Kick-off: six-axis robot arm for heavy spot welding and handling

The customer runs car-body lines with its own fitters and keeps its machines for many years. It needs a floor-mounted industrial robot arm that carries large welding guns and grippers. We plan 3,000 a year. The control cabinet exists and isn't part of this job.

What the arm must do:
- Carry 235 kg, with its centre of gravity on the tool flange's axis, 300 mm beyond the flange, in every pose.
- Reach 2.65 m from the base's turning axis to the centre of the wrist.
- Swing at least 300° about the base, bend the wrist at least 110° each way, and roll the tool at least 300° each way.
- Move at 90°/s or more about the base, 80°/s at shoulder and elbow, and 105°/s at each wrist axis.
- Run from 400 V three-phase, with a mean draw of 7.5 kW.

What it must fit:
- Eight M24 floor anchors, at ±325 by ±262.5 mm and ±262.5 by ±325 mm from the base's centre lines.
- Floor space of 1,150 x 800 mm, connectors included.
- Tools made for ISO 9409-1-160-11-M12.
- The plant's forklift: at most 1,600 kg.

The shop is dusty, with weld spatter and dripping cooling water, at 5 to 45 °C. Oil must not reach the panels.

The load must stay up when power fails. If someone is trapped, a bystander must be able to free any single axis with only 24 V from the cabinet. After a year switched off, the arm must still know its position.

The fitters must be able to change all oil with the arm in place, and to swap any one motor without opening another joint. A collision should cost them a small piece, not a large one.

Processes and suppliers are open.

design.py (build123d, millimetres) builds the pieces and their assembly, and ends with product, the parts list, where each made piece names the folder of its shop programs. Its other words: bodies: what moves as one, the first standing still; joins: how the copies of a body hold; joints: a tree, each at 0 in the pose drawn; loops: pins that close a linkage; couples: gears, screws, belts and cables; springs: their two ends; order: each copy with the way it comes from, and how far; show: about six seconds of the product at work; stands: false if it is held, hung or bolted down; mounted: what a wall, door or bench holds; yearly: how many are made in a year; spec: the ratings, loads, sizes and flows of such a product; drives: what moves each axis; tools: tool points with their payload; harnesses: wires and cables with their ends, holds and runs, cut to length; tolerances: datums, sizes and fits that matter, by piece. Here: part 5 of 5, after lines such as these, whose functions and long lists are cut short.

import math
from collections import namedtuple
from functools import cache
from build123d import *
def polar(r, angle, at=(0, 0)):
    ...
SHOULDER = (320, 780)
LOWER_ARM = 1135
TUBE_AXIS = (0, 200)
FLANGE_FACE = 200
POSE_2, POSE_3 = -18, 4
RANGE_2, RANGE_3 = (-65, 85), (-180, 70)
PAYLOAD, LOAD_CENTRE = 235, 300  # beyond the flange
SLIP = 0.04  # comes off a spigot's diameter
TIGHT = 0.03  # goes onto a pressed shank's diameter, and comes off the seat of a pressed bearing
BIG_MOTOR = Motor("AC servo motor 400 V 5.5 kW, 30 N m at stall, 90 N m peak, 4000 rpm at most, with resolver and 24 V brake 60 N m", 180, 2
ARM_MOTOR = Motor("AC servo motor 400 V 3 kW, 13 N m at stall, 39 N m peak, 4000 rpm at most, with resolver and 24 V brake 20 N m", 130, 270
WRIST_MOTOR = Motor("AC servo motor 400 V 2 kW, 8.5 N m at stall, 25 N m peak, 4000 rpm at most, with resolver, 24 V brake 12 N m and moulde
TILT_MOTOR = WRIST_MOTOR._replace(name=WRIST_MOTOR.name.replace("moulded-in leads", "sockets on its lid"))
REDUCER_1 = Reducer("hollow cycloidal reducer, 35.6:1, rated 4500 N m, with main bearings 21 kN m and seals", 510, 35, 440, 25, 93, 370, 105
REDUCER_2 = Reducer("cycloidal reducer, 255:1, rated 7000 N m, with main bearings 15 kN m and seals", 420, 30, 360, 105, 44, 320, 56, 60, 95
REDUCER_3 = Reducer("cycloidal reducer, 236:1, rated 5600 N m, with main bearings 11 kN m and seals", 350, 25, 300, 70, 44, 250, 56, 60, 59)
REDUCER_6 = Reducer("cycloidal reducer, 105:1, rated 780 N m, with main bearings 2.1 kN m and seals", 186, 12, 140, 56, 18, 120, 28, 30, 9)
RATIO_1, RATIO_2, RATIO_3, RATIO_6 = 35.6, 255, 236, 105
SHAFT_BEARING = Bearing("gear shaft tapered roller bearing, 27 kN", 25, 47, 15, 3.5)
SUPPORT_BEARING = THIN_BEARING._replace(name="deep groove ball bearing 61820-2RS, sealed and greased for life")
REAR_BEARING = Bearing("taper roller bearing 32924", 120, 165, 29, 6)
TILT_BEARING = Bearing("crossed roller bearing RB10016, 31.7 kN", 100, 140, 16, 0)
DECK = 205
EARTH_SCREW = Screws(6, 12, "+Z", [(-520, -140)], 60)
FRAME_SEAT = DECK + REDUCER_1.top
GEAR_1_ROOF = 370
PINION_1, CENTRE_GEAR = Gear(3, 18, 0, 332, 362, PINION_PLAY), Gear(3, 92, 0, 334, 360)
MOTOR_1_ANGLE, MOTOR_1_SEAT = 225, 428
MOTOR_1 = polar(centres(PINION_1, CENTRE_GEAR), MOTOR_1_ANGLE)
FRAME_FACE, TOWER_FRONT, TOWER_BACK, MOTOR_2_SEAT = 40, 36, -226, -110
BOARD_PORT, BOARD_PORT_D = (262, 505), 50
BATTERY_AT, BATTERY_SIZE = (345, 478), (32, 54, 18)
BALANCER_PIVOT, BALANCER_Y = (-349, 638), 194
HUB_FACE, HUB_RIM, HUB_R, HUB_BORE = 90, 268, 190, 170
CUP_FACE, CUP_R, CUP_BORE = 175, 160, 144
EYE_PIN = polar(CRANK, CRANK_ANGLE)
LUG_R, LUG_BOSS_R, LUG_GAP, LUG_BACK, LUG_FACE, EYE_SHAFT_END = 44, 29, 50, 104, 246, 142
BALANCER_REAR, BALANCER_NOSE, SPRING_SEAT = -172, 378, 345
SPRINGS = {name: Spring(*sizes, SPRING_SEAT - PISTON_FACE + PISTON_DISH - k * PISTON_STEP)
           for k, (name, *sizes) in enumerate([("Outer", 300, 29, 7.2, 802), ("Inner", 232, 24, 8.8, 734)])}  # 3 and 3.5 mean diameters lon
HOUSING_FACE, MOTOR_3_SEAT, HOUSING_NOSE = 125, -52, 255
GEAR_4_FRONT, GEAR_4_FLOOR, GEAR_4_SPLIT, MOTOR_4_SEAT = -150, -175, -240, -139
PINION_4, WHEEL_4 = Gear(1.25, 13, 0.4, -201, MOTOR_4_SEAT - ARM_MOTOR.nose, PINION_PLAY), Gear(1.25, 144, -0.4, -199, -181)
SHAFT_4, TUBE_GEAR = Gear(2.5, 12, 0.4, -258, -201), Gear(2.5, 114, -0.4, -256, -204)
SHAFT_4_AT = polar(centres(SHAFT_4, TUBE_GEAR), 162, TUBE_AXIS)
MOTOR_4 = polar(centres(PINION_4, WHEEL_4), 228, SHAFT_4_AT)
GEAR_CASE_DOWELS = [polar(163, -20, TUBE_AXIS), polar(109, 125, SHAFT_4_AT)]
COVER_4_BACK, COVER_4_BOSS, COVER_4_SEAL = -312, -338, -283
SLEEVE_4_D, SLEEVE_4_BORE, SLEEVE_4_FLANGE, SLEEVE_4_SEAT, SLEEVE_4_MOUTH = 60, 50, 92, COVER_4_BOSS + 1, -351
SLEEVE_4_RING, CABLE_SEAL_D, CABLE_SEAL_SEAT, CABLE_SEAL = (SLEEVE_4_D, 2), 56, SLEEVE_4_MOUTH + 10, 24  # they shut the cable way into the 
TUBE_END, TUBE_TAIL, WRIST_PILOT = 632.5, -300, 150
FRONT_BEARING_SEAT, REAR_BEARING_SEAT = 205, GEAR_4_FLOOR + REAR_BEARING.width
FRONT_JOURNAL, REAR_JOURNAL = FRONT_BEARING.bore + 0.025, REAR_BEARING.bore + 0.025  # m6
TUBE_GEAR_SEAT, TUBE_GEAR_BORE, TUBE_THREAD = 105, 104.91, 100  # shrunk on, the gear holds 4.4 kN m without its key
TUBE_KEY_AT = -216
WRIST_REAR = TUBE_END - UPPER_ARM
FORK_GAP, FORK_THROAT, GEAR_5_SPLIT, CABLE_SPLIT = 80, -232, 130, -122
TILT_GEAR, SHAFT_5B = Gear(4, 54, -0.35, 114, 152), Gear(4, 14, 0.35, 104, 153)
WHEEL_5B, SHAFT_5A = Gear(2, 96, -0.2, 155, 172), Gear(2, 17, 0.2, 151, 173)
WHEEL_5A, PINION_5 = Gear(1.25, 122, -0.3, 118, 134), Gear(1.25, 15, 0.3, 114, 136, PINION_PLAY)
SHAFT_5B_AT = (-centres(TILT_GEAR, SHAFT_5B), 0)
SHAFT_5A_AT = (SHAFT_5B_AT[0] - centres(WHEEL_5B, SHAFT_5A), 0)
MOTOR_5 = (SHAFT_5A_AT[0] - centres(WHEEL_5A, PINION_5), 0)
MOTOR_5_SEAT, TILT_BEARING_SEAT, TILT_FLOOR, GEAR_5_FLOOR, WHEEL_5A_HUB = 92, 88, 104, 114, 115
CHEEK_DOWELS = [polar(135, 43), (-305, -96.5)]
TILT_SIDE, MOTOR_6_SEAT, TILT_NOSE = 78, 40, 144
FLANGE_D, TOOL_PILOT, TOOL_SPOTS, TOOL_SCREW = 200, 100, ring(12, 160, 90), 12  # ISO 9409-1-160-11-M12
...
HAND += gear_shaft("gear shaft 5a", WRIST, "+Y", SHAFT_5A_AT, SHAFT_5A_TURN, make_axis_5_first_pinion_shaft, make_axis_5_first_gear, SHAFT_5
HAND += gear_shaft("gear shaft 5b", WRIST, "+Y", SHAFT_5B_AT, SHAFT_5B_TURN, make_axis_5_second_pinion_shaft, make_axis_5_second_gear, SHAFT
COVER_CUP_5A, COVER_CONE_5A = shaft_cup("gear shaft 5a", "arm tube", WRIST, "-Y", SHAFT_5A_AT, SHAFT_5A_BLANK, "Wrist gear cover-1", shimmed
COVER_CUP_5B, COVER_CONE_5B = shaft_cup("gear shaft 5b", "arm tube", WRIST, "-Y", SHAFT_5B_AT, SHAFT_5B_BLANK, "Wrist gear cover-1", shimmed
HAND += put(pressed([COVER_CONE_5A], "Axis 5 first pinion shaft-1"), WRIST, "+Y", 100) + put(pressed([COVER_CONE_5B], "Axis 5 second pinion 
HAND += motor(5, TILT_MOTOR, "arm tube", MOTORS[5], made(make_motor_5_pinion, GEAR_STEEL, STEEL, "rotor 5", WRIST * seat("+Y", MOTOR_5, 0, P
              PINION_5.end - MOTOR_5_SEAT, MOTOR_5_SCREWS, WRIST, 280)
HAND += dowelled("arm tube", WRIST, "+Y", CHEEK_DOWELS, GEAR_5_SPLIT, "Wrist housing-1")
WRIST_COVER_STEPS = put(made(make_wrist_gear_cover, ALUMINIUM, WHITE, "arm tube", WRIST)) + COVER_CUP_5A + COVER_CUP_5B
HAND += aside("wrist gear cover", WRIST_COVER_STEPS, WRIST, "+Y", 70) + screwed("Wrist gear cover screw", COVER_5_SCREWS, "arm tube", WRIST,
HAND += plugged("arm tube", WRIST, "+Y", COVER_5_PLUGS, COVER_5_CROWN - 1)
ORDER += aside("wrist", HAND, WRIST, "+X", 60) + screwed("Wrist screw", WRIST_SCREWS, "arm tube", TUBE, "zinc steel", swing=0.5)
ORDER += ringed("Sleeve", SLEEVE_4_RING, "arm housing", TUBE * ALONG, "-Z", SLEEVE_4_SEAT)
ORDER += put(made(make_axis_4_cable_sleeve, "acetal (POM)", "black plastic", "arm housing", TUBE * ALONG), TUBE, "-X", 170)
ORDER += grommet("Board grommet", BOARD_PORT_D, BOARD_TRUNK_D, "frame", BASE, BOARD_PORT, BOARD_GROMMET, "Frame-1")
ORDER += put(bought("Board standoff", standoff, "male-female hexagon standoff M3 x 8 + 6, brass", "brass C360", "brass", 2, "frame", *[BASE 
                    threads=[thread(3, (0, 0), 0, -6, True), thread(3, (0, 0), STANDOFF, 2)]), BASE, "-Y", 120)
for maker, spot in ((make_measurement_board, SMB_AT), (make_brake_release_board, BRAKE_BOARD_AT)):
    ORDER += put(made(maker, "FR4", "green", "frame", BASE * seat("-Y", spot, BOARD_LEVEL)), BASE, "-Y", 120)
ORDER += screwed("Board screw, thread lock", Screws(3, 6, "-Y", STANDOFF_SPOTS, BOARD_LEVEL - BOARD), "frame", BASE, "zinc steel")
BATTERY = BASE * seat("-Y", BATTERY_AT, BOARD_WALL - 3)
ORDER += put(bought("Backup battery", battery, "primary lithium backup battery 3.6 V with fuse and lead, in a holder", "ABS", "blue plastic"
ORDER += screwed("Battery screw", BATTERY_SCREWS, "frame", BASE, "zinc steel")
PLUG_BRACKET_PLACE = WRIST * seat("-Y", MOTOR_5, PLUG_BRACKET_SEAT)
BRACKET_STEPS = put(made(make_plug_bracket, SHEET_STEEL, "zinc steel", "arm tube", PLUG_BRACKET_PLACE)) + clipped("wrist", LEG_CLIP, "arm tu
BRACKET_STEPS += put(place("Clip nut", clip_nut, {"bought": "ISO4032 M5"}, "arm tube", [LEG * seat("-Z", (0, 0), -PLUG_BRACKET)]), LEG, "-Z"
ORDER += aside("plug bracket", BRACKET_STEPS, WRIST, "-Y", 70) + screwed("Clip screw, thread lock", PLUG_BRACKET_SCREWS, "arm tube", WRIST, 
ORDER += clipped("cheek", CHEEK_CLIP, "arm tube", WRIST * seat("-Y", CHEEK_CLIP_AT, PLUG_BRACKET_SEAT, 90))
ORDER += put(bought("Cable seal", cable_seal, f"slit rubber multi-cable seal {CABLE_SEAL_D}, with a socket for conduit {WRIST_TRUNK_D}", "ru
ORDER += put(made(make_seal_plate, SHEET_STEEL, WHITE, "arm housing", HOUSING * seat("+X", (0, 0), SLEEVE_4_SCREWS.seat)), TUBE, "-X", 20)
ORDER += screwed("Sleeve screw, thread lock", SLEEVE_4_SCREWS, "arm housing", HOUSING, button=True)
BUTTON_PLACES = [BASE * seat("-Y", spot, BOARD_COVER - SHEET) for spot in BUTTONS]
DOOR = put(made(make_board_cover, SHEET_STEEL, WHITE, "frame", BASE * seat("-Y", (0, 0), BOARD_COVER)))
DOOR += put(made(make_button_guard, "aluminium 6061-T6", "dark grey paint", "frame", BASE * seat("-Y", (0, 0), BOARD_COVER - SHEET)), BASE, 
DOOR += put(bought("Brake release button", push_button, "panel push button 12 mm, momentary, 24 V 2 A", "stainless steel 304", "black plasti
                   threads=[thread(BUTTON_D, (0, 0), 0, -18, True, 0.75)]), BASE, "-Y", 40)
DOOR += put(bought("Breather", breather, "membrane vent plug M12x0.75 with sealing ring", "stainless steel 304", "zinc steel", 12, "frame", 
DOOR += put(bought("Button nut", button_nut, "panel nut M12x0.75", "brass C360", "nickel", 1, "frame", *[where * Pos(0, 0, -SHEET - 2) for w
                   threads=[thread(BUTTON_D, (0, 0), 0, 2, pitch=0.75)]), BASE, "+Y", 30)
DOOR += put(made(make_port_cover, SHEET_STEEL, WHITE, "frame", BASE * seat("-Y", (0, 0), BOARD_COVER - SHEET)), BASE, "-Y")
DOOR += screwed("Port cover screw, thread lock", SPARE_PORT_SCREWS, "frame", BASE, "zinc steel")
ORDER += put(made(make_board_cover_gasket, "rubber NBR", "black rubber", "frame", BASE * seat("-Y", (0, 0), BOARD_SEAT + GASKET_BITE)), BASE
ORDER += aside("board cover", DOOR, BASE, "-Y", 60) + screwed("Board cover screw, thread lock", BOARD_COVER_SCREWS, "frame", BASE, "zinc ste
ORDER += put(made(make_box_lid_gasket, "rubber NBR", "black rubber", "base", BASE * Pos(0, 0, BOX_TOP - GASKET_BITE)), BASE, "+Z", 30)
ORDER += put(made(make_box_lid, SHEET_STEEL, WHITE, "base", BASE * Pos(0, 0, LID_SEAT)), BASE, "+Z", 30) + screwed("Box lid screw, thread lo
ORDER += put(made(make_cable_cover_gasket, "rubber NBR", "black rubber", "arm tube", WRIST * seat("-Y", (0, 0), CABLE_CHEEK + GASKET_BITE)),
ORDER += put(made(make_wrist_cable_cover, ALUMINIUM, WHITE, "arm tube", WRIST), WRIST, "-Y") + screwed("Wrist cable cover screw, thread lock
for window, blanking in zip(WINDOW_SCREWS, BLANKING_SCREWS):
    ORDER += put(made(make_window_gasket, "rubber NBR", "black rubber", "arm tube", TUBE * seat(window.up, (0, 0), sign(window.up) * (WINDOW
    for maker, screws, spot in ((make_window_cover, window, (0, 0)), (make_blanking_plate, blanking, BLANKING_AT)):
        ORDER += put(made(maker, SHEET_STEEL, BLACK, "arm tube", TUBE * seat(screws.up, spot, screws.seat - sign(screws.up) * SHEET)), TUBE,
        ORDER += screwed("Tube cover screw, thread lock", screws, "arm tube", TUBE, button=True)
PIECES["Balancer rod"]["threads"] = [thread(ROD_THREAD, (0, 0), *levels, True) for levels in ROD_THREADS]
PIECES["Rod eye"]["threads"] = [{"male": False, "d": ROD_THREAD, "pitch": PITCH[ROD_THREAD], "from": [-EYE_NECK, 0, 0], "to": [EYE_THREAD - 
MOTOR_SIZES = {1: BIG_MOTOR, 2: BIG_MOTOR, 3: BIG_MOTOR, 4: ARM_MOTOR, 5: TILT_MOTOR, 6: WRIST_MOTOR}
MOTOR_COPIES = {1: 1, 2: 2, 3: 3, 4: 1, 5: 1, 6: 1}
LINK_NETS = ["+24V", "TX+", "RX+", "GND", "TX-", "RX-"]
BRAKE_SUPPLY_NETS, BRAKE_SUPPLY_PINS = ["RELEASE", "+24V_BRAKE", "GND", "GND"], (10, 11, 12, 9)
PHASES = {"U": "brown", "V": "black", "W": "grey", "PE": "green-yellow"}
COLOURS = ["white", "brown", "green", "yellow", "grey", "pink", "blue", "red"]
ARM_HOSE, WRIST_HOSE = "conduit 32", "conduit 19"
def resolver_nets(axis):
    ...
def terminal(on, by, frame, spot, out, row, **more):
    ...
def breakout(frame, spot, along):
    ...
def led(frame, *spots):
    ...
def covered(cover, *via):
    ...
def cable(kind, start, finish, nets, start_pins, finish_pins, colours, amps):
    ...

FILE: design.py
ENDS = {
    "power": terminal("Connector plate-1", "heavy-duty 32", INLETS[0], (0, 0, -14), "-Z", "+X", drawn="Motor power socket-1", amps=16, mm2=4),
    "signal": terminal("Connector plate-1", "M23 8", INLETS[1], (0, 0, -14), "-Z", "+X", drawn="Signal socket-1"),
    "earth": terminal("Earth screw-1", "ring M6", BASE, (*EARTH_SCREW.spots[0], EARTH_SCREW.seat), "+Y", "+Z"),
    "link": {"board": "Measurement board-1", "ref": "J1"},
    **{f"resolvers{k}": {"board": "Measurement board-1", "ref": f"J{k + 1}", "keyed": "coded housing and label"} for k in (1, 2, 3)},
    "brake_supply": {"board": "Brake release board-1", "ref": "J1"},
    "brakes": {"board": "Brake release board-1", "ref": "J2"},
}
WIRES = [["PE", "power.32", "earth.1", "2.5 mm2 green-yellow"]]
CABLES = [cable("6x0.25 screened twisted-pair robot cable", "signal", "link", LINK_NETS, range(1, 7), range(1, 7), COLOURS, 0.3),
          cable("4x0.75 robot cable", "power", "brake_supply", BRAKE_SUPPLY_NETS, BRAKE_SUPPLY_PINS, range(1, 5), ("white", "red", "blue", "black"), 4.7)]
WRIST_PLUGS = {"motor": "Mini-Fit 2x3", "resolver": "Micro-Fit 2x5"}  # motors 5 and 6 are plugged under the wrist's cable cover


def motor_nets(axis):
    return [phase + str(axis) * (phase != "PE") for phase in PHASES]


def brake_wires(axis, plus, minus, finish):
    return [[net, start, f"{finish}.{pin}", f"0.5 mm2 {colour} flex", MOTOR_SIZES[axis].brake_amps] for net, start, pin, colour in ((f"BRAKE{axis}", plus, 5, "red"), ("GND", minus, 6, "blue"))]


def resolver_cable(axis, start, first_pin, finish):
    return cable("8x0.14 screened twisted-pair robot cable", start, finish, resolver_nets(axis), range(first_pin, first_pin + 9), range(1, 10), [*COLOURS, "black"], 0.05)


def inline(kind, out, mates, **held):
    """One half of a pair of plugs at the bracket's flange: the harness's half is latched in it."""
    mouth = at(PLUG_BRACKET_PLACE, PLUG_BRACKET_END, *PLUG_CUTOUTS[kind][0])
    return {"by": WRIST_PLUGS[kind], "at": mouth, "out": way(PLUG_BRACKET_PLACE, out), "row": way(PLUG_BRACKET_PLACE, "+Y"), "mates": mates, "keyed": "coded housing and label", **held}


def motor_ends(axis, names, plugs, **more):
    size = MOTOR_SIZES[axis]
    out, mouths = motor_sockets(size)
    return {name: terminal(f"{motor_name(size)} case-{MOTOR_COPIES[axis]}", plug, MOTORS[axis], mouth, out, "+Y", **more) for name, plug, mouth in zip(names, plugs, mouths)}


for axis, size in MOTOR_SIZES.items():
    if size is WRIST_MOTOR:
        ENDS |= {f"{kind}{axis}": inline(kind, "-X", f"Motor {axis} leads.{kind}", on="Plug bracket-1", after="Cable seal-1") for kind in WRIST_PLUGS}
    elif size is TILT_MOTOR:
        ENDS |= motor_ends(axis, (f"motor{axis}", f"resolver{axis}"), WRIST_PLUGS.values(), keyed="coded housing and label", after="Cable seal-1")
    else:
        ENDS |= motor_ends(axis, (f"motor{axis}", f"resolver{axis}"), ("M23 6", "M12 12"))
    pins = [4 * (axis - (axis < 3)) + k for k in range(1, 5)]
    section = {BIG_MOTOR: 4, ARM_MOTOR: 1.5, TILT_MOTOR: 0.75, WRIST_MOTOR: 0.75}[size]
    CABLES.append(cable(f"4x{section} screened robot cable", "power", f"motor{axis}", motor_nets(axis), pins, range(1, 5), PHASES.values(), size.amps))
    CABLES.append(resolver_cable(axis, f"resolvers{(axis + 1) // 2}", 1 if axis % 2 else 10, f"resolver{axis}"))
    WIRES += brake_wires(axis, f"brakes.{axis}", f"brakes.{axis + 6}", f"motor{axis}")

LOOP_HOLDS = {"tilt": {"by": "Cable grommet-1", **breakout(WRIST, (0, TILT_GROMMET, 0), "+Y")}, "cheek": CLAMPS.pop("cheek")}
HOLDS = CLAMPS | {
    "tower": breakout(BASE, (21, -17, 512), (0.65, -0.52, 0.55)),
    "motor 1": breakout(BASE, (25, -235, 575), (0.3, -1, 0.5)),
    "motor 2": breakout(BASE, (60, -335, 700), (0.1, -0.5, 1)),
    "tunnel": breakout(BASE, (165, -50, 490), "+X"),
    "boards": {"by": "Board grommet-1", **breakout(BASE, point("Y", BOARD_PORT, BOARD_GROMMET), "-Y")},
    "housing": breakout(HOUSING, (194, -85, 372), "-Y"),
    "seal": {"by": "Cable seal-1", **breakout(TUBE, (SLEEVE_4_MOUTH + CABLE_SEAL / 4, 0, 0), "+X")},
}
RUNS = [
    covered("braid", "power", 220, "base"), ["signal", 230, "base"], ["earth", 150, "power"],
    # The cables lie loose in a loop round axis 1, which winds and unwinds
    ["base", 1100, *led(BASE, (-300, -40, 80), (-200, -170, 50), (-40, -200, 45), (70, -110, 50), (20, -15, 110), (0, 0, 200), (0, 0, 380)), "centre"],
    covered("braid", "centre", 66, "tower"), covered("braid", "tower", 161, "wall"), covered("braid", "wall", 76, "motor 1"),
    covered("braid", "motor 1", 175, *led(BASE, (40, -285, 640)), "motor1"), ["motor 1", 185, *led(BASE, (50, -265, 640)), "resolver1"],
    covered("braid", "motor 1", 175, "motor 2"), covered("braid", "motor 2", 155, "motor2"), ["motor 2", 145, "resolver2"],
    covered("braid", "tower", 154, "tunnel"), covered("braid", "tunnel", 135, "boards"),
    *[["boards", length, name] for name, length in (("link", 160), ("resolvers1", 168), ("resolvers2", 162), ("resolvers3", 165), ("brake_supply", 170), ("brakes", 155))],
    covered(ARM_HOSE, "tunnel", 406, *led(BASE, (262, 35, 455), (305, 160, 435)), "shoulder"),
    covered(ARM_HOSE, "shoulder", 672, *led(BASE, (345, 312, 620)), *led(ARM, (55, 305, 0), (75, 300, 200)), "arm foot"),
    covered(ARM_HOSE, "arm foot", 480, "arm head"),
    covered(ARM_HOSE, "arm head", 965, *led(ARM, (-85, 305, LOWER_ARM - 130)), *led(HOUSING, (-35, 320, 70), (115, 250, 270), (185, 110, 360)), "elbow"),
    covered("braid", "elbow", 86, "housing"), covered("braid", "housing", 205, *led(HOUSING, (135, -180, 385)), "motor4"), ["housing", 225, *led(HOUSING, (135, -205, 365)), "resolver4"],
    covered("braid", "housing", 200, "barrel"), covered("braid", "barrel", 325, *led(HOUSING, (235, -240, 60)), "motor3"), ["barrel", 290, *led(HOUSING, (215, -250, 60)), "resolver3"],
    covered(WRIST_HOSE, "barrel", 445, *led(HOUSING, (205, -120, -30)), "drum"), covered(WRIST_HOSE, "drum", 305, "rear"),
    covered(WRIST_HOSE, "rear", 480, *led(HOUSING, (-340, -100, -5), (-428, -55, 90), (-410, -12, 178)), "seal"),
    # From the seal on the cables lie loose, so that each twists by itself over 1.12 m
    ["seal", 1168, *led(TUBE, (-150, 0, -8), (500, 0, -25)), "wrist"],
    *[["wrist", length, name] for name, length in (("motor5", 136), ("resolver5", 138), ("motor6", 152), ("resolver6", 157))],
]

HARNESSES = [
    {"name": "Main harness", "after": "Battery screw-1", "ends": ENDS, "holds": HOLDS, "runs": RUNS, "wires": WIRES, "cables": CABLES},
    {"name": "Motor 6 leads", "after": "Battery screw-1", "holds": LOOP_HOLDS,
     "ends": motor_ends(6, ("windings", "feedback"), ("lead", "lead")) | {kind: inline(kind, "+X", f"Main harness.{kind}6", body="arm tube") for kind in WRIST_PLUGS},
     "runs": [covered("sleeve", "windings", 61, "tilt"), ["feedback", 62, "tilt"],
              covered("braid", "tilt", 438, *led(WRIST, (-5, -135, -20), (-55, -148, -105), (-125, -140, -50), (-115, -136, 30)), "cheek"),  # this loop takes the travel of axis 5
              covered("sleeve", "cheek", 93, "motor"), ["cheek", 87, "resolver"]],
     "wires": [[net, f"motor.{pin}", f"windings.{pin}", f"0.75 mm2 {colour} flex 600 V", WRIST_MOTOR.amps * (net != "PE")] for pin, (net, colour) in enumerate(zip(motor_nets(6), PHASES.values()), 1)]
     + brake_wires(6, "motor.5", "motor.6", "windings"), "cables": [resolver_cable(6, "resolver", 1, "feedback")]},
    {"name": "Battery lead", "after": "Battery screw-1",
     "ends": {"cell": terminal("Backup battery-1", "lead", BATTERY, (0, 0, BATTERY_SIZE[2]), "+Z", "+Y", pitch=2.5), "board": {"board": "Measurement board-1", "ref": "J5"}},
     "runs": [["cell", 65, "board"]], "wires": [["VBAT", "cell.1", "board.1", "AWG24 red", 0.05], ["GND", "cell.2", "board.2", "AWG24 black", 0.05]]},
    {"name": "Button leads", "after": "Battery screw-1",
     "ends": {"board": {"board": "Brake release board-1", "ref": "J3"},
              **{f"button{axis}": terminal(f"Brake release button-{axis}", "spade 2.8", where, (0, 0, -23), "-Z", "+X", pitch=6) for axis, where in zip(MOTOR_SIZES, BUTTON_PLACES)}},
     "runs": [["board", length, f"button{axis}"] for axis, length in zip(MOTOR_SIZES, (115, 105, 100, 100, 110, 125))],
     "wires": [[net, f"board.{axis + 6 * k}", f"button{axis}.{k + 1}", f"0.75 mm2 {colour} flex", size.brake_amps]
               for axis, size in MOTOR_SIZES.items() for k, (net, colour) in enumerate((("BUTTONS", "red"), (f"FREE{axis}", "white")))]},
]


def placed(name):
    piece = MAKERS[name]()
    return [where * piece for where in PLACES[name]]


def hinge(name, on, moves, frame, axis, spot=(0, 0), level=0, travel=None, pose=0):
    joint = {"name": name, "type": "hinge", "on": on, "moves": moves, "at": at(frame, point(axis, spot, level)), "axis": way(frame, axis)}
    return joint | ({"range": [end - pose for end in travel]} if travel else {})


def gears(follows, drive, follower, driver, *between):
    return {"follows": follows, "drive": drive, "ratio": -driver.teeth / follower.teeth, "between": [f"{name}-1" for name in between]}


def unit(follows, axis, ratio, other):
    return {"follows": follows, "drive": f"axis {axis}", "ratio": ratio, "between": [f"Reducer {axis} input gear-1", f"Reducer {axis} {other}-1"], "unit": True}


def drive(axis, rated, peak, speed):
    return {"joint": f"axis {axis}", "by": [f"{motor_name(MOTOR_SIZES[axis])} {part}-{MOTOR_COPIES[axis]}" for part in ("stator", "rotor")], "rated": rated, "peak": peak, "speed": speed, "brake": True}


def seats(*places, located=(), bored=(), meshed=(), faces=(), cheeks=(), journals=(), rims=(), datums=()):
    """H7 bores, ground journals and turned rims by a point on their skin; holes, H7 bores and the bores of ground gears, whose position is held, by a point on their skin or axis; faces, and cheeks of a fork, whose place is held."""
    held = ((places, {"size": "H7"}), (located, {"position": 0.07}), (bored, {"size": "H7", "position": 0.1}), (meshed, {"size": "H7", "position": 0.04}), (faces, {"place": 0.05}),
            (cheeks, {"place": 0.1}), (journals, {"size": "js6"}), (rims, {"size": "h8"}))
    return {"general": "ISO 2768-mK", **({"datums": [list(place) for place in datums]} if datums else {}), "features": [{"at": list(place), **band} for some, band in held for place in some]}


def pins(axis, spots, level):
    return [point(axis, spot, level) for spot in spots]


def cup_seat(axis, spot, level):
    return point(axis, polar(SHAFT_BEARING.outside / 2, 0, spot), level)


if __name__ == "__main__":
    assembly = Compound(children=[
        *placed("Base"),  # Base
        *placed("Drain O-ring"),  # Drain O-ring
        *placed("Reducer 1 case"),  # Reducer 1 case
        *placed("Reducer 1 carrier"),  # Reducer 1 carrier
        *placed("Reducer 1 outer race"),  # Reducer 1 outer race
        *placed("Reducer 1 inner race"),  # Reducer 1 inner race
        *placed("Reducer 1 input gear"),  # Reducer 1 input gear
        *placed("Reducer 1 case screw"),  # Reducer 1 case screw
        *placed("Reducer 1 O-ring"),  # Reducer 1 O-ring
        *placed("Centre seal"),  # Centre seal
        *placed("Centre gear"),  # Centre gear
        *placed("Centre gear screw, thread lock"),  # Centre gear screw, thread lock
        *placed("Thin bearing outer ring"),  # Thin bearing outer ring
        *placed("Thin bearing inner ring"),  # Thin bearing inner ring
        *placed("Stop cap"),  # Stop cap
        *placed("Damper sleeve"),  # Damper sleeve
        *placed("Damper screw, thread lock"),  # Damper screw, thread lock
        *placed("Frame"),  # Frame
        *placed("Stop pin"),  # Stop pin
        *placed("Stop pin screw, thread lock"),  # Stop pin screw, thread lock
        *placed("Reducer 1 carrier screw"),  # Reducer 1 carrier screw
        *placed("Axis 1 cable sleeve"),  # Axis 1 cable sleeve
        *placed("Motor 1 pinion"),  # Motor 1 pinion
        *placed("Motor 180 case"),  # Motor 180 case
        *placed("Motor 180 stator"),  # Motor 180 stator
        *placed("Motor 180 brake"),  # Motor 180 brake
        *placed("Motor 180 resolver"),  # Motor 180 resolver
        *placed("Motor 180 rotor"),  # Motor 180 rotor
        *placed("Motor 180 O-ring"),  # Motor 180 O-ring
        *placed("Pinion key 8"),  # Pinion key 8
        *placed("Pinion 1 screw, thread lock"),  # Pinion 1 screw, thread lock
        *placed("Motor 180 screw, thread lock"),  # Motor 180 screw, thread lock
        *placed("Oil plug"),  # Oil plug
        *placed("Cable saddle"),  # Cable saddle
        *placed("Saddle screw, thread lock"),  # Saddle screw, thread lock
        *placed("Cable bracket"),  # Cable bracket
        *placed("Cable clamp 31"),  # Cable clamp 31
        *placed("Clamp screw, thread lock"),  # Clamp screw, thread lock
        *placed("Bracket screw, thread lock"),  # Bracket screw, thread lock
        *placed("Base clamp screw"),  # Base clamp screw
        *placed("Bottom plate"),  # Bottom plate
        *placed("Cover screw"),  # Cover screw
        *placed("Connector box"),  # Connector box
        *placed("Connector box screw"),  # Connector box screw
        *placed("Earth screw"),  # Earth screw
        *placed("Connector plate gasket"),  # Connector plate gasket
        *placed("Connector plate"),  # Connector plate
        *placed("Motor power socket"),  # Motor power socket
        *placed("Signal socket"),  # Signal socket
        *placed("Socket screw, thread lock"),  # Socket screw, thread lock
        *placed("Connector plate screw, thread lock"),  # Connector plate screw, thread lock
        *placed("Stop pad"),  # Stop pad
        *placed("Stop pad sleeve"),  # Stop pad sleeve
        *placed("Stop pad screw, thread lock"),  # Stop pad screw, thread lock
        *placed("Reducer 2 case"),  # Reducer 2 case
        *placed("Reducer 2 carrier"),  # Reducer 2 carrier
        *placed("Reducer 2 outer race"),  # Reducer 2 outer race
        *placed("Reducer 2 inner race"),  # Reducer 2 inner race
        *placed("Reducer 2 O-ring"),  # Reducer 2 O-ring
        *placed("Reducer 2 case screw"),  # Reducer 2 case screw
        *placed("Reducer 2 input gear"),  # Reducer 2 input gear
        *placed("Pinion 2 screw, thread lock"),  # Pinion 2 screw, thread lock
        *placed("Lower arm"),  # Lower arm
        *placed("Damper"),  # Damper
        *placed("Cable clamp 42"),  # Cable clamp 42
        *placed("Arm clamp screw"),  # Arm clamp screw
        *placed("Reducer 2 carrier screw"),  # Reducer 2 carrier screw
        *placed("Shoulder cable bracket"),  # Shoulder cable bracket
        *placed("Rod guide"),  # Rod guide
        *placed("Guide bush"),  # Guide bush
        *placed("Rod seal"),  # Rod seal
        *placed("Balancer rod"),  # Balancer rod
        *placed("Spring piston"),  # Spring piston
        *placed("Piston nut"),  # Piston nut
        *placed("Rod eye"),  # Rod eye
        *placed("Pivot bearing outer ring"),  # Pivot bearing outer ring
        *placed("Pivot bearing inner ring"),  # Pivot bearing inner ring
        *placed("Eye ring"),  # Eye ring
        *placed("Eye seal"),  # Eye seal
        *placed("Eye spacer"),  # Eye spacer
        *placed("Balancer housing"),  # Balancer housing
        *placed("Rod guide screw"),  # Rod guide screw
        *placed("Outer spring"),  # Outer spring
        *placed("Inner spring"),  # Inner spring
        *placed("Balancer end cover"),  # Balancer end cover
        *placed("End cover screw"),  # End cover screw
        *placed("Safety cover"),  # Safety cover
        *placed("Safety cover screw"),  # Safety cover screw
        *placed("Trunnion seal"),  # Trunnion seal
        *placed("Pivot pin"),  # Pivot pin
        *placed("Pivot screw, thread lock"),  # Pivot screw, thread lock
        *placed("Sealing screw, thread lock"),  # Sealing screw, thread lock
        *placed("Eye shaft"),  # Eye shaft
        *placed("Eye shaft screw, thread lock"),  # Eye shaft screw, thread lock
        *placed("Arm housing"),  # Arm housing
        *placed("Reducer 3 case"),  # Reducer 3 case
        *placed("Reducer 3 carrier"),  # Reducer 3 carrier
        *placed("Reducer 3 outer race"),  # Reducer 3 outer race
        *placed("Reducer 3 inner race"),  # Reducer 3 inner race
        *placed("Reducer 3 O-ring"),  # Reducer 3 O-ring
        *placed("Reducer 3 case screw"),  # Reducer 3 case screw
        *placed("Front tube bearing outer ring"),  # Front tube bearing outer ring
        *placed("Front tube bearing inner ring"),  # Front tube bearing inner ring
        *placed("Front tube seal"),  # Front tube seal
        *placed("Tube liner"),  # Tube liner
        *placed("Liner ring"),  # Liner ring
        *placed("Arm tube"),  # Arm tube
        *placed("Dowel"),  # Dowel
        *placed("Diamond pin"),  # Diamond pin
        *placed("Rear tube bearing outer ring"),  # Rear tube bearing outer ring
        *placed("Rear tube bearing inner ring"),  # Rear tube bearing inner ring
        *placed("Tube shim"),  # Tube shim
        *placed("Tube key"),  # Tube key
        *placed("Gear shaft bearing outer ring"),  # Gear shaft bearing outer ring
        *placed("Gear shaft bearing inner ring"),  # Gear shaft bearing inner ring
        *placed("Axis 4 pinion shaft"),  # Axis 4 pinion shaft
        *placed("Gear key"),  # Gear key
        *placed("Axis 4 first gear"),  # Axis 4 first gear
        *placed("Tube gear"),  # Tube gear
        *placed("Bearing shim"),  # Bearing shim
        *placed("Tube lock nut"),  # Tube lock nut
        *placed("Gear cover"),  # Gear cover
        *placed("Rear tube seal"),  # Rear tube seal
        *placed("Gear cover screw"),  # Gear cover screw
        *placed("Reducer 3 input gear"),  # Reducer 3 input gear
        *placed("Pinion 3 screw, thread lock"),  # Pinion 3 screw, thread lock
        *placed("Motor 4 pinion"),  # Motor 4 pinion
        *placed("Motor 130 case"),  # Motor 130 case
        *placed("Motor 130 stator"),  # Motor 130 stator
        *placed("Motor 130 brake"),  # Motor 130 brake
        *placed("Motor 130 resolver"),  # Motor 130 resolver
        *placed("Motor 130 rotor"),  # Motor 130 rotor
        *placed("Motor 130 O-ring"),  # Motor 130 O-ring
        *placed("Pinion key 5"),  # Pinion key 5
        *placed("Motor 130 screw, thread lock"),  # Motor 130 screw, thread lock
        *placed("Cable clamp 25"),  # Cable clamp 25
        *placed("Reducer 3 carrier screw"),  # Reducer 3 carrier screw
        *placed("Tilt housing"),  # Tilt housing
        *placed("Reducer 6 case"),  # Reducer 6 case
        *placed("Reducer 6 carrier"),  # Reducer 6 carrier
        *placed("Reducer 6 outer race"),  # Reducer 6 outer race
        *placed("Reducer 6 inner race"),  # Reducer 6 inner race
        *placed("Reducer 6 O-ring"),  # Reducer 6 O-ring
        *placed("Reducer 6 case screw"),  # Reducer 6 case screw
        *placed("Tool flange"),  # Tool flange
        *placed("Tool flange screw"),  # Tool flange screw
        *placed("Reducer 6 input gear"),  # Reducer 6 input gear
        *placed("Motor 100 case"),  # Motor 100 case
        *placed("Motor 100 stator"),  # Motor 100 stator
        *placed("Motor 100 brake"),  # Motor 100 brake
        *placed("Motor 100 resolver"),  # Motor 100 resolver
        *placed("Motor 100 rotor"),  # Motor 100 rotor
        *placed("Motor 100 O-ring"),  # Motor 100 O-ring
        *placed("Motor 100 screw, thread lock"),  # Motor 100 screw, thread lock
        *placed("Wrist housing"),  # Wrist housing
        *placed("Tilt seal"),  # Tilt seal
        *placed("Seal sleeve"),  # Seal sleeve
        *placed("Tilt bearing outer ring"),  # Tilt bearing outer ring
        *placed("Tilt bearing inner ring"),  # Tilt bearing inner ring
        *placed("Bearing retainer"),  # Bearing retainer
        *placed("Retainer screw, thread lock"),  # Retainer screw, thread lock
        *placed("Tilt gear"),  # Tilt gear
        *placed("Tilt gear screw, thread lock"),  # Tilt gear screw, thread lock
        *placed("Tilt gear pin"),  # Tilt gear pin
        *placed("Support seal"),  # Support seal
        *placed("Support bearing outer ring"),  # Support bearing outer ring
        *placed("Support bearing inner ring"),  # Support bearing inner ring
        *placed("Support shaft"),  # Support shaft
        *placed("Support shaft screw"),  # Support shaft screw
        *placed("Cable grommet"),  # Cable grommet
        *placed("Axis 5 first pinion shaft"),  # Axis 5 first pinion shaft
        *placed("Axis 5 first gear"),  # Axis 5 first gear
        *placed("Axis 5 second pinion shaft"),  # Axis 5 second pinion shaft
        *placed("Axis 5 second gear"),  # Axis 5 second gear
        *placed("Motor 5 pinion"),  # Motor 5 pinion
        *placed("Motor 100S case"),  # Motor 100S case
        *placed("Motor 100S stator"),  # Motor 100S stator
        *placed("Motor 100S brake"),  # Motor 100S brake
        *placed("Motor 100S resolver"),  # Motor 100S resolver
        *placed("Motor 100S rotor"),  # Motor 100S rotor
        *placed("Wrist gear cover"),  # Wrist gear cover
        *placed("Wrist gear cover screw"),  # Wrist gear cover screw
        *placed("Wrist screw"),  # Wrist screw
        *placed("Sleeve O-ring"),  # Sleeve O-ring
        *placed("Axis 4 cable sleeve"),  # Axis 4 cable sleeve
        *placed("Board grommet"),  # Board grommet
        *placed("Board standoff"),  # Board standoff
        *placed("Measurement board"),  # Measurement board
        *placed("Brake release board"),  # Brake release board
        *placed("Board screw, thread lock"),  # Board screw, thread lock
        *placed("Backup battery"),  # Backup battery
        *placed("Battery screw"),  # Battery screw
        *placed("Plug bracket"),  # Plug bracket
        *placed("P-clip 15"),  # P-clip 15
        *placed("Clip screw, thread lock"),  # Clip screw, thread lock
        *placed("Clip nut"),  # Clip nut
        *placed("P-clip 10"),  # P-clip 10
        *placed("Cable seal"),  # Cable seal
        *placed("Seal plate"),  # Seal plate
        *placed("Sleeve screw, thread lock"),  # Sleeve screw, thread lock
        *placed("Board cover"),  # Board cover
        *placed("Button guard"),  # Button guard
        *placed("Brake release button"),  # Brake release button
        *placed("Breather"),  # Breather
        *placed("Button nut"),  # Button nut
        *placed("Port cover"),  # Port cover
        *placed("Port cover screw, thread lock"),  # Port cover screw, thread lock
        *placed("Board cover gasket"),  # Board cover gasket
        *placed("Board cover screw, thread lock"),  # Board cover screw, thread lock
        *placed("Box lid gasket"),  # Box lid gasket
        *placed("Box lid"),  # Box lid
        *placed("Box lid screw, thread lock"),  # Box lid screw, thread lock
        *placed("Cable cover gasket"),  # Cable cover gasket
        *placed("Wrist cable cover"),  # Wrist cable cover
        *placed("Wrist cable cover screw, thread lock"),  # Wrist cable cover screw, thread lock
        *placed("Window gasket"),  # Window gasket
        *placed("Window cover"),  # Window cover
        *placed("Tube cover screw, thread lock"),  # Tube cover screw, thread lock
        *placed("Blanking plate"),  # Blanking plate
    ])

product = {
    "name": "Six-axis industrial robot arm, 235 kg, 2.65 m",
    "yearly": 3000,
    "pieces": PIECES,
    "bodies": BODIES,
    "joins": JOINS,

    "joints": [
        hinge("axis 1", "base", "frame", BASE, "+Z", level=DECK + 40, travel=(-170, 170)),
        hinge("axis 2", "frame", "lower arm", ARM, "+Y", level=FRAME_FACE, travel=RANGE_2, pose=POSE_2),
        hinge("axis 3", "lower arm", "arm housing", HOUSING, "+Y", level=HOUSING_FACE, travel=RANGE_3, pose=POSE_3),
        hinge("axis 4", "arm housing", "arm tube", TUBE, "+X", travel=(-300, 300)),
        hinge("axis 5", "arm tube", "tilt housing", WRIST, "+Y", travel=(-130, 130)),
        hinge("axis 6", "tilt housing", "tool flange", WRIST, "+X", level=TILT_NOSE, travel=(-360, 360)),
        hinge("centre gear", "frame", "centre gear", BASE, "+Z", level=CENTRE_GEAR.start),
        hinge("rotor 1", "frame", "rotor 1", BASE, "+Z", MOTOR_1, MOTOR_1_SEAT),
        hinge("rotor 2", "frame", "rotor 2", BASE, "+Y", SHOULDER, MOTOR_2_SEAT),
        hinge("rotor 3", "arm housing", "rotor 3", HOUSING, "+Y", level=MOTOR_3_SEAT),
        hinge("gear shaft 4", "arm housing", "gear shaft 4", HOUSING, "+X", SHAFT_4_AT, SHAFT_4.end),
        hinge("rotor 4", "arm housing", "rotor 4", HOUSING, "+X", MOTOR_4, MOTOR_4_SEAT),
        hinge("gear shaft 5b", "arm tube", "gear shaft 5b", WRIST, "+Y", SHAFT_5B_AT, SHAFT_5B.end),
        hinge("gear shaft 5a", "arm tube", "gear shaft 5a", WRIST, "+Y", SHAFT_5A_AT, SHAFT_5A.start),
        hinge("rotor 5", "arm tube", "rotor 5", WRIST, "+Y", MOTOR_5, MOTOR_5_SEAT),
        hinge("rotor 6", "tilt housing", "rotor 6", WRIST, "+X", level=MOTOR_6_SEAT),
        hinge("balancer pivot", "frame", "balancer", BALANCER, "+Y"),
        {"name": "balancer stroke", "type": "slide", "on": "balancer", "moves": "balancer rod", "at": at(BALANCER, SPRING_SEAT, 0, 0), "axis": way(BALANCER, "+X")},
    ],
    "loops": [{"between": ["balancer rod", "lower arm"], "at": at(EYE, 0, 0, 0), "axis": way(EYE, "+Y")}],
    "couples": [
        unit("centre gear", 1, RATIO_1, "carrier"),
        gears("rotor 1", "centre gear", PINION_1, CENTRE_GEAR, "Motor 1 pinion", "Centre gear"),
        unit("rotor 2", 2, RATIO_2, "carrier"),
        unit("rotor 3", 3, -RATIO_3, "carrier"),
        gears("gear shaft 4", "axis 4", SHAFT_4, TUBE_GEAR, "Axis 4 pinion shaft", "Tube gear"),
        gears("rotor 4", "gear shaft 4", PINION_4, WHEEL_4, "Motor 4 pinion", "Axis 4 first gear"),
        gears("gear shaft 5b", "axis 5", SHAFT_5B, TILT_GEAR, "Axis 5 second pinion shaft", "Tilt gear"),
        gears("gear shaft 5a", "gear shaft 5b", SHAFT_5A, WHEEL_5B, "Axis 5 first pinion shaft", "Axis 5 second gear"),
        gears("rotor 5", "gear shaft 5a", PINION_5, WHEEL_5A, "Motor 5 pinion", "Axis 5 first gear"),
        unit("rotor 6", 6, RATIO_6, "carrier"),
    ],
    # The springs are of tempered 51CrV4, with ground ends, peened and preset; the inner one is left-handed
    "springs": [{"copy": f"{name} spring-1", "from": ["balancer", at(BALANCER, SPRING_SEAT, 0, 0)], "to": ["balancer rod", at(BALANCER, SPRING_SEAT - spring.fitted, 0, 0)]}
                for name, spring in SPRINGS.items()],
    "drives": [drive(1, 4500, 7800, 100), drive(2, 6500, 17500, 90), drive(3, 5600, 12200, 90),
               drive(4, 1320, 2600, 170), drive(5, 1320, 2600, 120), drive(6, 720, 1900, 190)],
    "tools": [{"on": "Tool flange-1", "at": at(WRIST, FLANGE_FACE + LOAD_CENTRE, 0, 0), "payload_kg": PAYLOAD}],
    "harnesses": HARNESSES,
    "order": ORDER,
    "show": [
        {"move": {"axis 1": -45, "axis 2": 55, "axis 3": 8, "axis 5": 42}, "seconds": 1.5},
        {"move": {"axis 2": 15, "axis 3": -10, "axis 5": 95, "axis 6": 90}, "seconds": 1},
        {"move": {"axis 1": 60, "axis 2": 40, "axis 3": -25, "axis 4": 120, "axis 5": -60, "axis 6": -120}, "seconds": 2},
        {"move": {f"axis {k}": 0 for k in range(1, 7)}, "seconds": 1.5},
    ],
    "tolerances": {
        "Base": seats((REDUCER_1.body / 2, 0, DECK - 8)),
        "Frame": seats((REDUCER_1.carrier / 2, 0, FRAME_SEAT - 3), point("Y", polar(REDUCER_2.body / 2, 0, SHOULDER), FRAME_FACE - 8),
                       bored=[(0, 0, GEAR_1_ROOF + 6), (*MOTOR_1, MOTOR_1_SEAT - 4), point("Y", SHOULDER, MOTOR_2_SEAT + 4)]),
        "Lower arm": seats(point("Y", EYE_PIN, LUG_FACE - 8), (REDUCER_2.carrier / 2, HUB_FACE + 3, 0), (REDUCER_3.carrier / 2, CUP_FACE + 3, LOWER_ARM),
                           cheeks=[point("Y", polar(25, 0, EYE_PIN), BALANCER_Y + side * LUG_GAP / 2) for side in (1, -1)]),
        "Arm housing": seats((REDUCER_3.body / 2, HOUSING_FACE - 8, 0), located=pins("X", GEAR_CASE_DOWELS, GEAR_4_SPLIT + 4), bored=[point("X", MOTOR_4, MOTOR_4_SEAT - 4), (0, MOTOR_3_SEAT + 4, 0)],
                             meshed=[point("X", TUBE_AXIS, FRONT_BEARING_SEAT + 8), point("X", TUBE_AXIS, REAR_BEARING_SEAT - 8), cup_seat("X", SHAFT_4_AT, GEAR_4_FLOOR + 8)],
                             datums=[point("X", polar(163, 10, TUBE_AXIS), GEAR_4_SPLIT), point("X", polar(REAR_BEARING.outside / 2, 0, TUBE_AXIS), REAR_BEARING_SEAT - 8)]),
        "Arm tube": {"general": "ISO 2768-mK", "features": [{"at": [x, d / 2, 0], "size": band} for x, d, band in (
            (TUBE_END + 2, WRIST_PILOT - SLIP, "h6"), (TUBE_KEY_AT, TUBE_GEAR_SEAT, "h6"), (FRONT_BEARING_SEAT + 8, FRONT_JOURNAL, "js6"), (REAR_BEARING_SEAT - 8, REAR_JOURNAL, "js6"))]},
        "Gear cover": seats(located=pins("X", GEAR_CASE_DOWELS, GEAR_4_SPLIT - 4), bored=[point("X", TUBE_AXIS, COVER_4_SEAL - 6)], meshed=[cup_seat("X", SHAFT_4_AT, SHAFT_4.start - 8)]),
        "Wrist housing": seats((WRIST_REAR + 4, WRIST_PILOT / 2, 0), located=pins("Y", CHEEK_DOWELS, GEAR_5_SPLIT - 4), bored=[point("Y", MOTOR_5, MOTOR_5_SEAT + 8)],
                               meshed=[(TILT_BEARING.outside / 2, TILT_BEARING_SEAT + 8, 0), (SUPPORT_BEARING.outside / 2, -TILT_BEARING_SEAT - 8, 0),
                                       cup_seat("Y", SHAFT_5B_AT, SHAFT_5B.start - 8), cup_seat("Y", SHAFT_5A_AT, WHEEL_5A_HUB - 8)],
                               faces=[(TILT_BEARING.outside / 2 - 2, TILT_BEARING_SEAT, 0), (TILT_BEARING.outside / 2 + 8, RETAINER_FLOOR, 0)],
                               datums=[(135, GEAR_5_SPLIT, 0), (TILT_BEARING.outside / 2, TILT_BEARING_SEAT + 8, 0)]),
        "Wrist gear cover": seats(located=pins("Y", CHEEK_DOWELS, GEAR_5_SPLIT + 4), meshed=[cup_seat("Y", spot, SHAFT_5A.end + 8) for spot in (SHAFT_5A_AT, SHAFT_5B_AT)]),
        "Tilt housing": seats(bored=[(TILT_NOSE - 8, 0, 0), (MOTOR_6_SEAT + 3, 0, 0), (0, TILT_SIDE - 3, 0), (0, 3 - TILT_SIDE, 0)]),
        "Tool flange": seats((TOOL_PILOT / 2, 0, FLANGE_FACE - 4), (REDUCER_6.carrier / 2, 0, CARRIER_6_FACE - 2), (*TOOL_SPOTS[0], FLANGE_FACE - 6), rims=[(FLANGE_D / 2, 0, FLANGE_FACE - 8)],
                             datums=[(0, 25, CARRIER_6_FACE), (REDUCER_6.carrier / 2, 0, CARRIER_6_FACE - 2)]),
        "Tilt gear": seats(journals=[(TILT_JOURNAL / 2, 0, TILT_BEARING_SEAT + 8)]),
        "Support shaft": seats(journals=[(TILT_JOURNAL / 2, 0, -TILT_BEARING_SEAT - 8)]),
        **{name: seats(journals=[(-JOURNAL / 2, 0, shaft_end(profile, up) + 8 * sign(up)) for up in ("+Z", "-Z")])
           for name, profile in (("Axis 4 pinion shaft", SHAFT_4_BLANK), ("Axis 5 first pinion shaft", SHAFT_5A_BLANK), ("Axis 5 second pinion shaft", SHAFT_5B_BLANK))},
        **{f"Motor {axis} pinion": seats(journals=[(-(d + TIGHT) / 2, 0, level)]) for axis, pinion in ((1, PINION_1), (4, PINION_4), (5, PINION_5)) for _, level, d in [KEY_SEATS[pinion]]},
        "together": [["Tilt housing", "Tilt gear"]],
    },
    "stands": False,
    "mounted": ["Base-1"],
    "spec": {"grams": 1390000, "volts": 400, "watts": 7500, "mates": [["Tool flange-1", "PCD 160"]]},
}
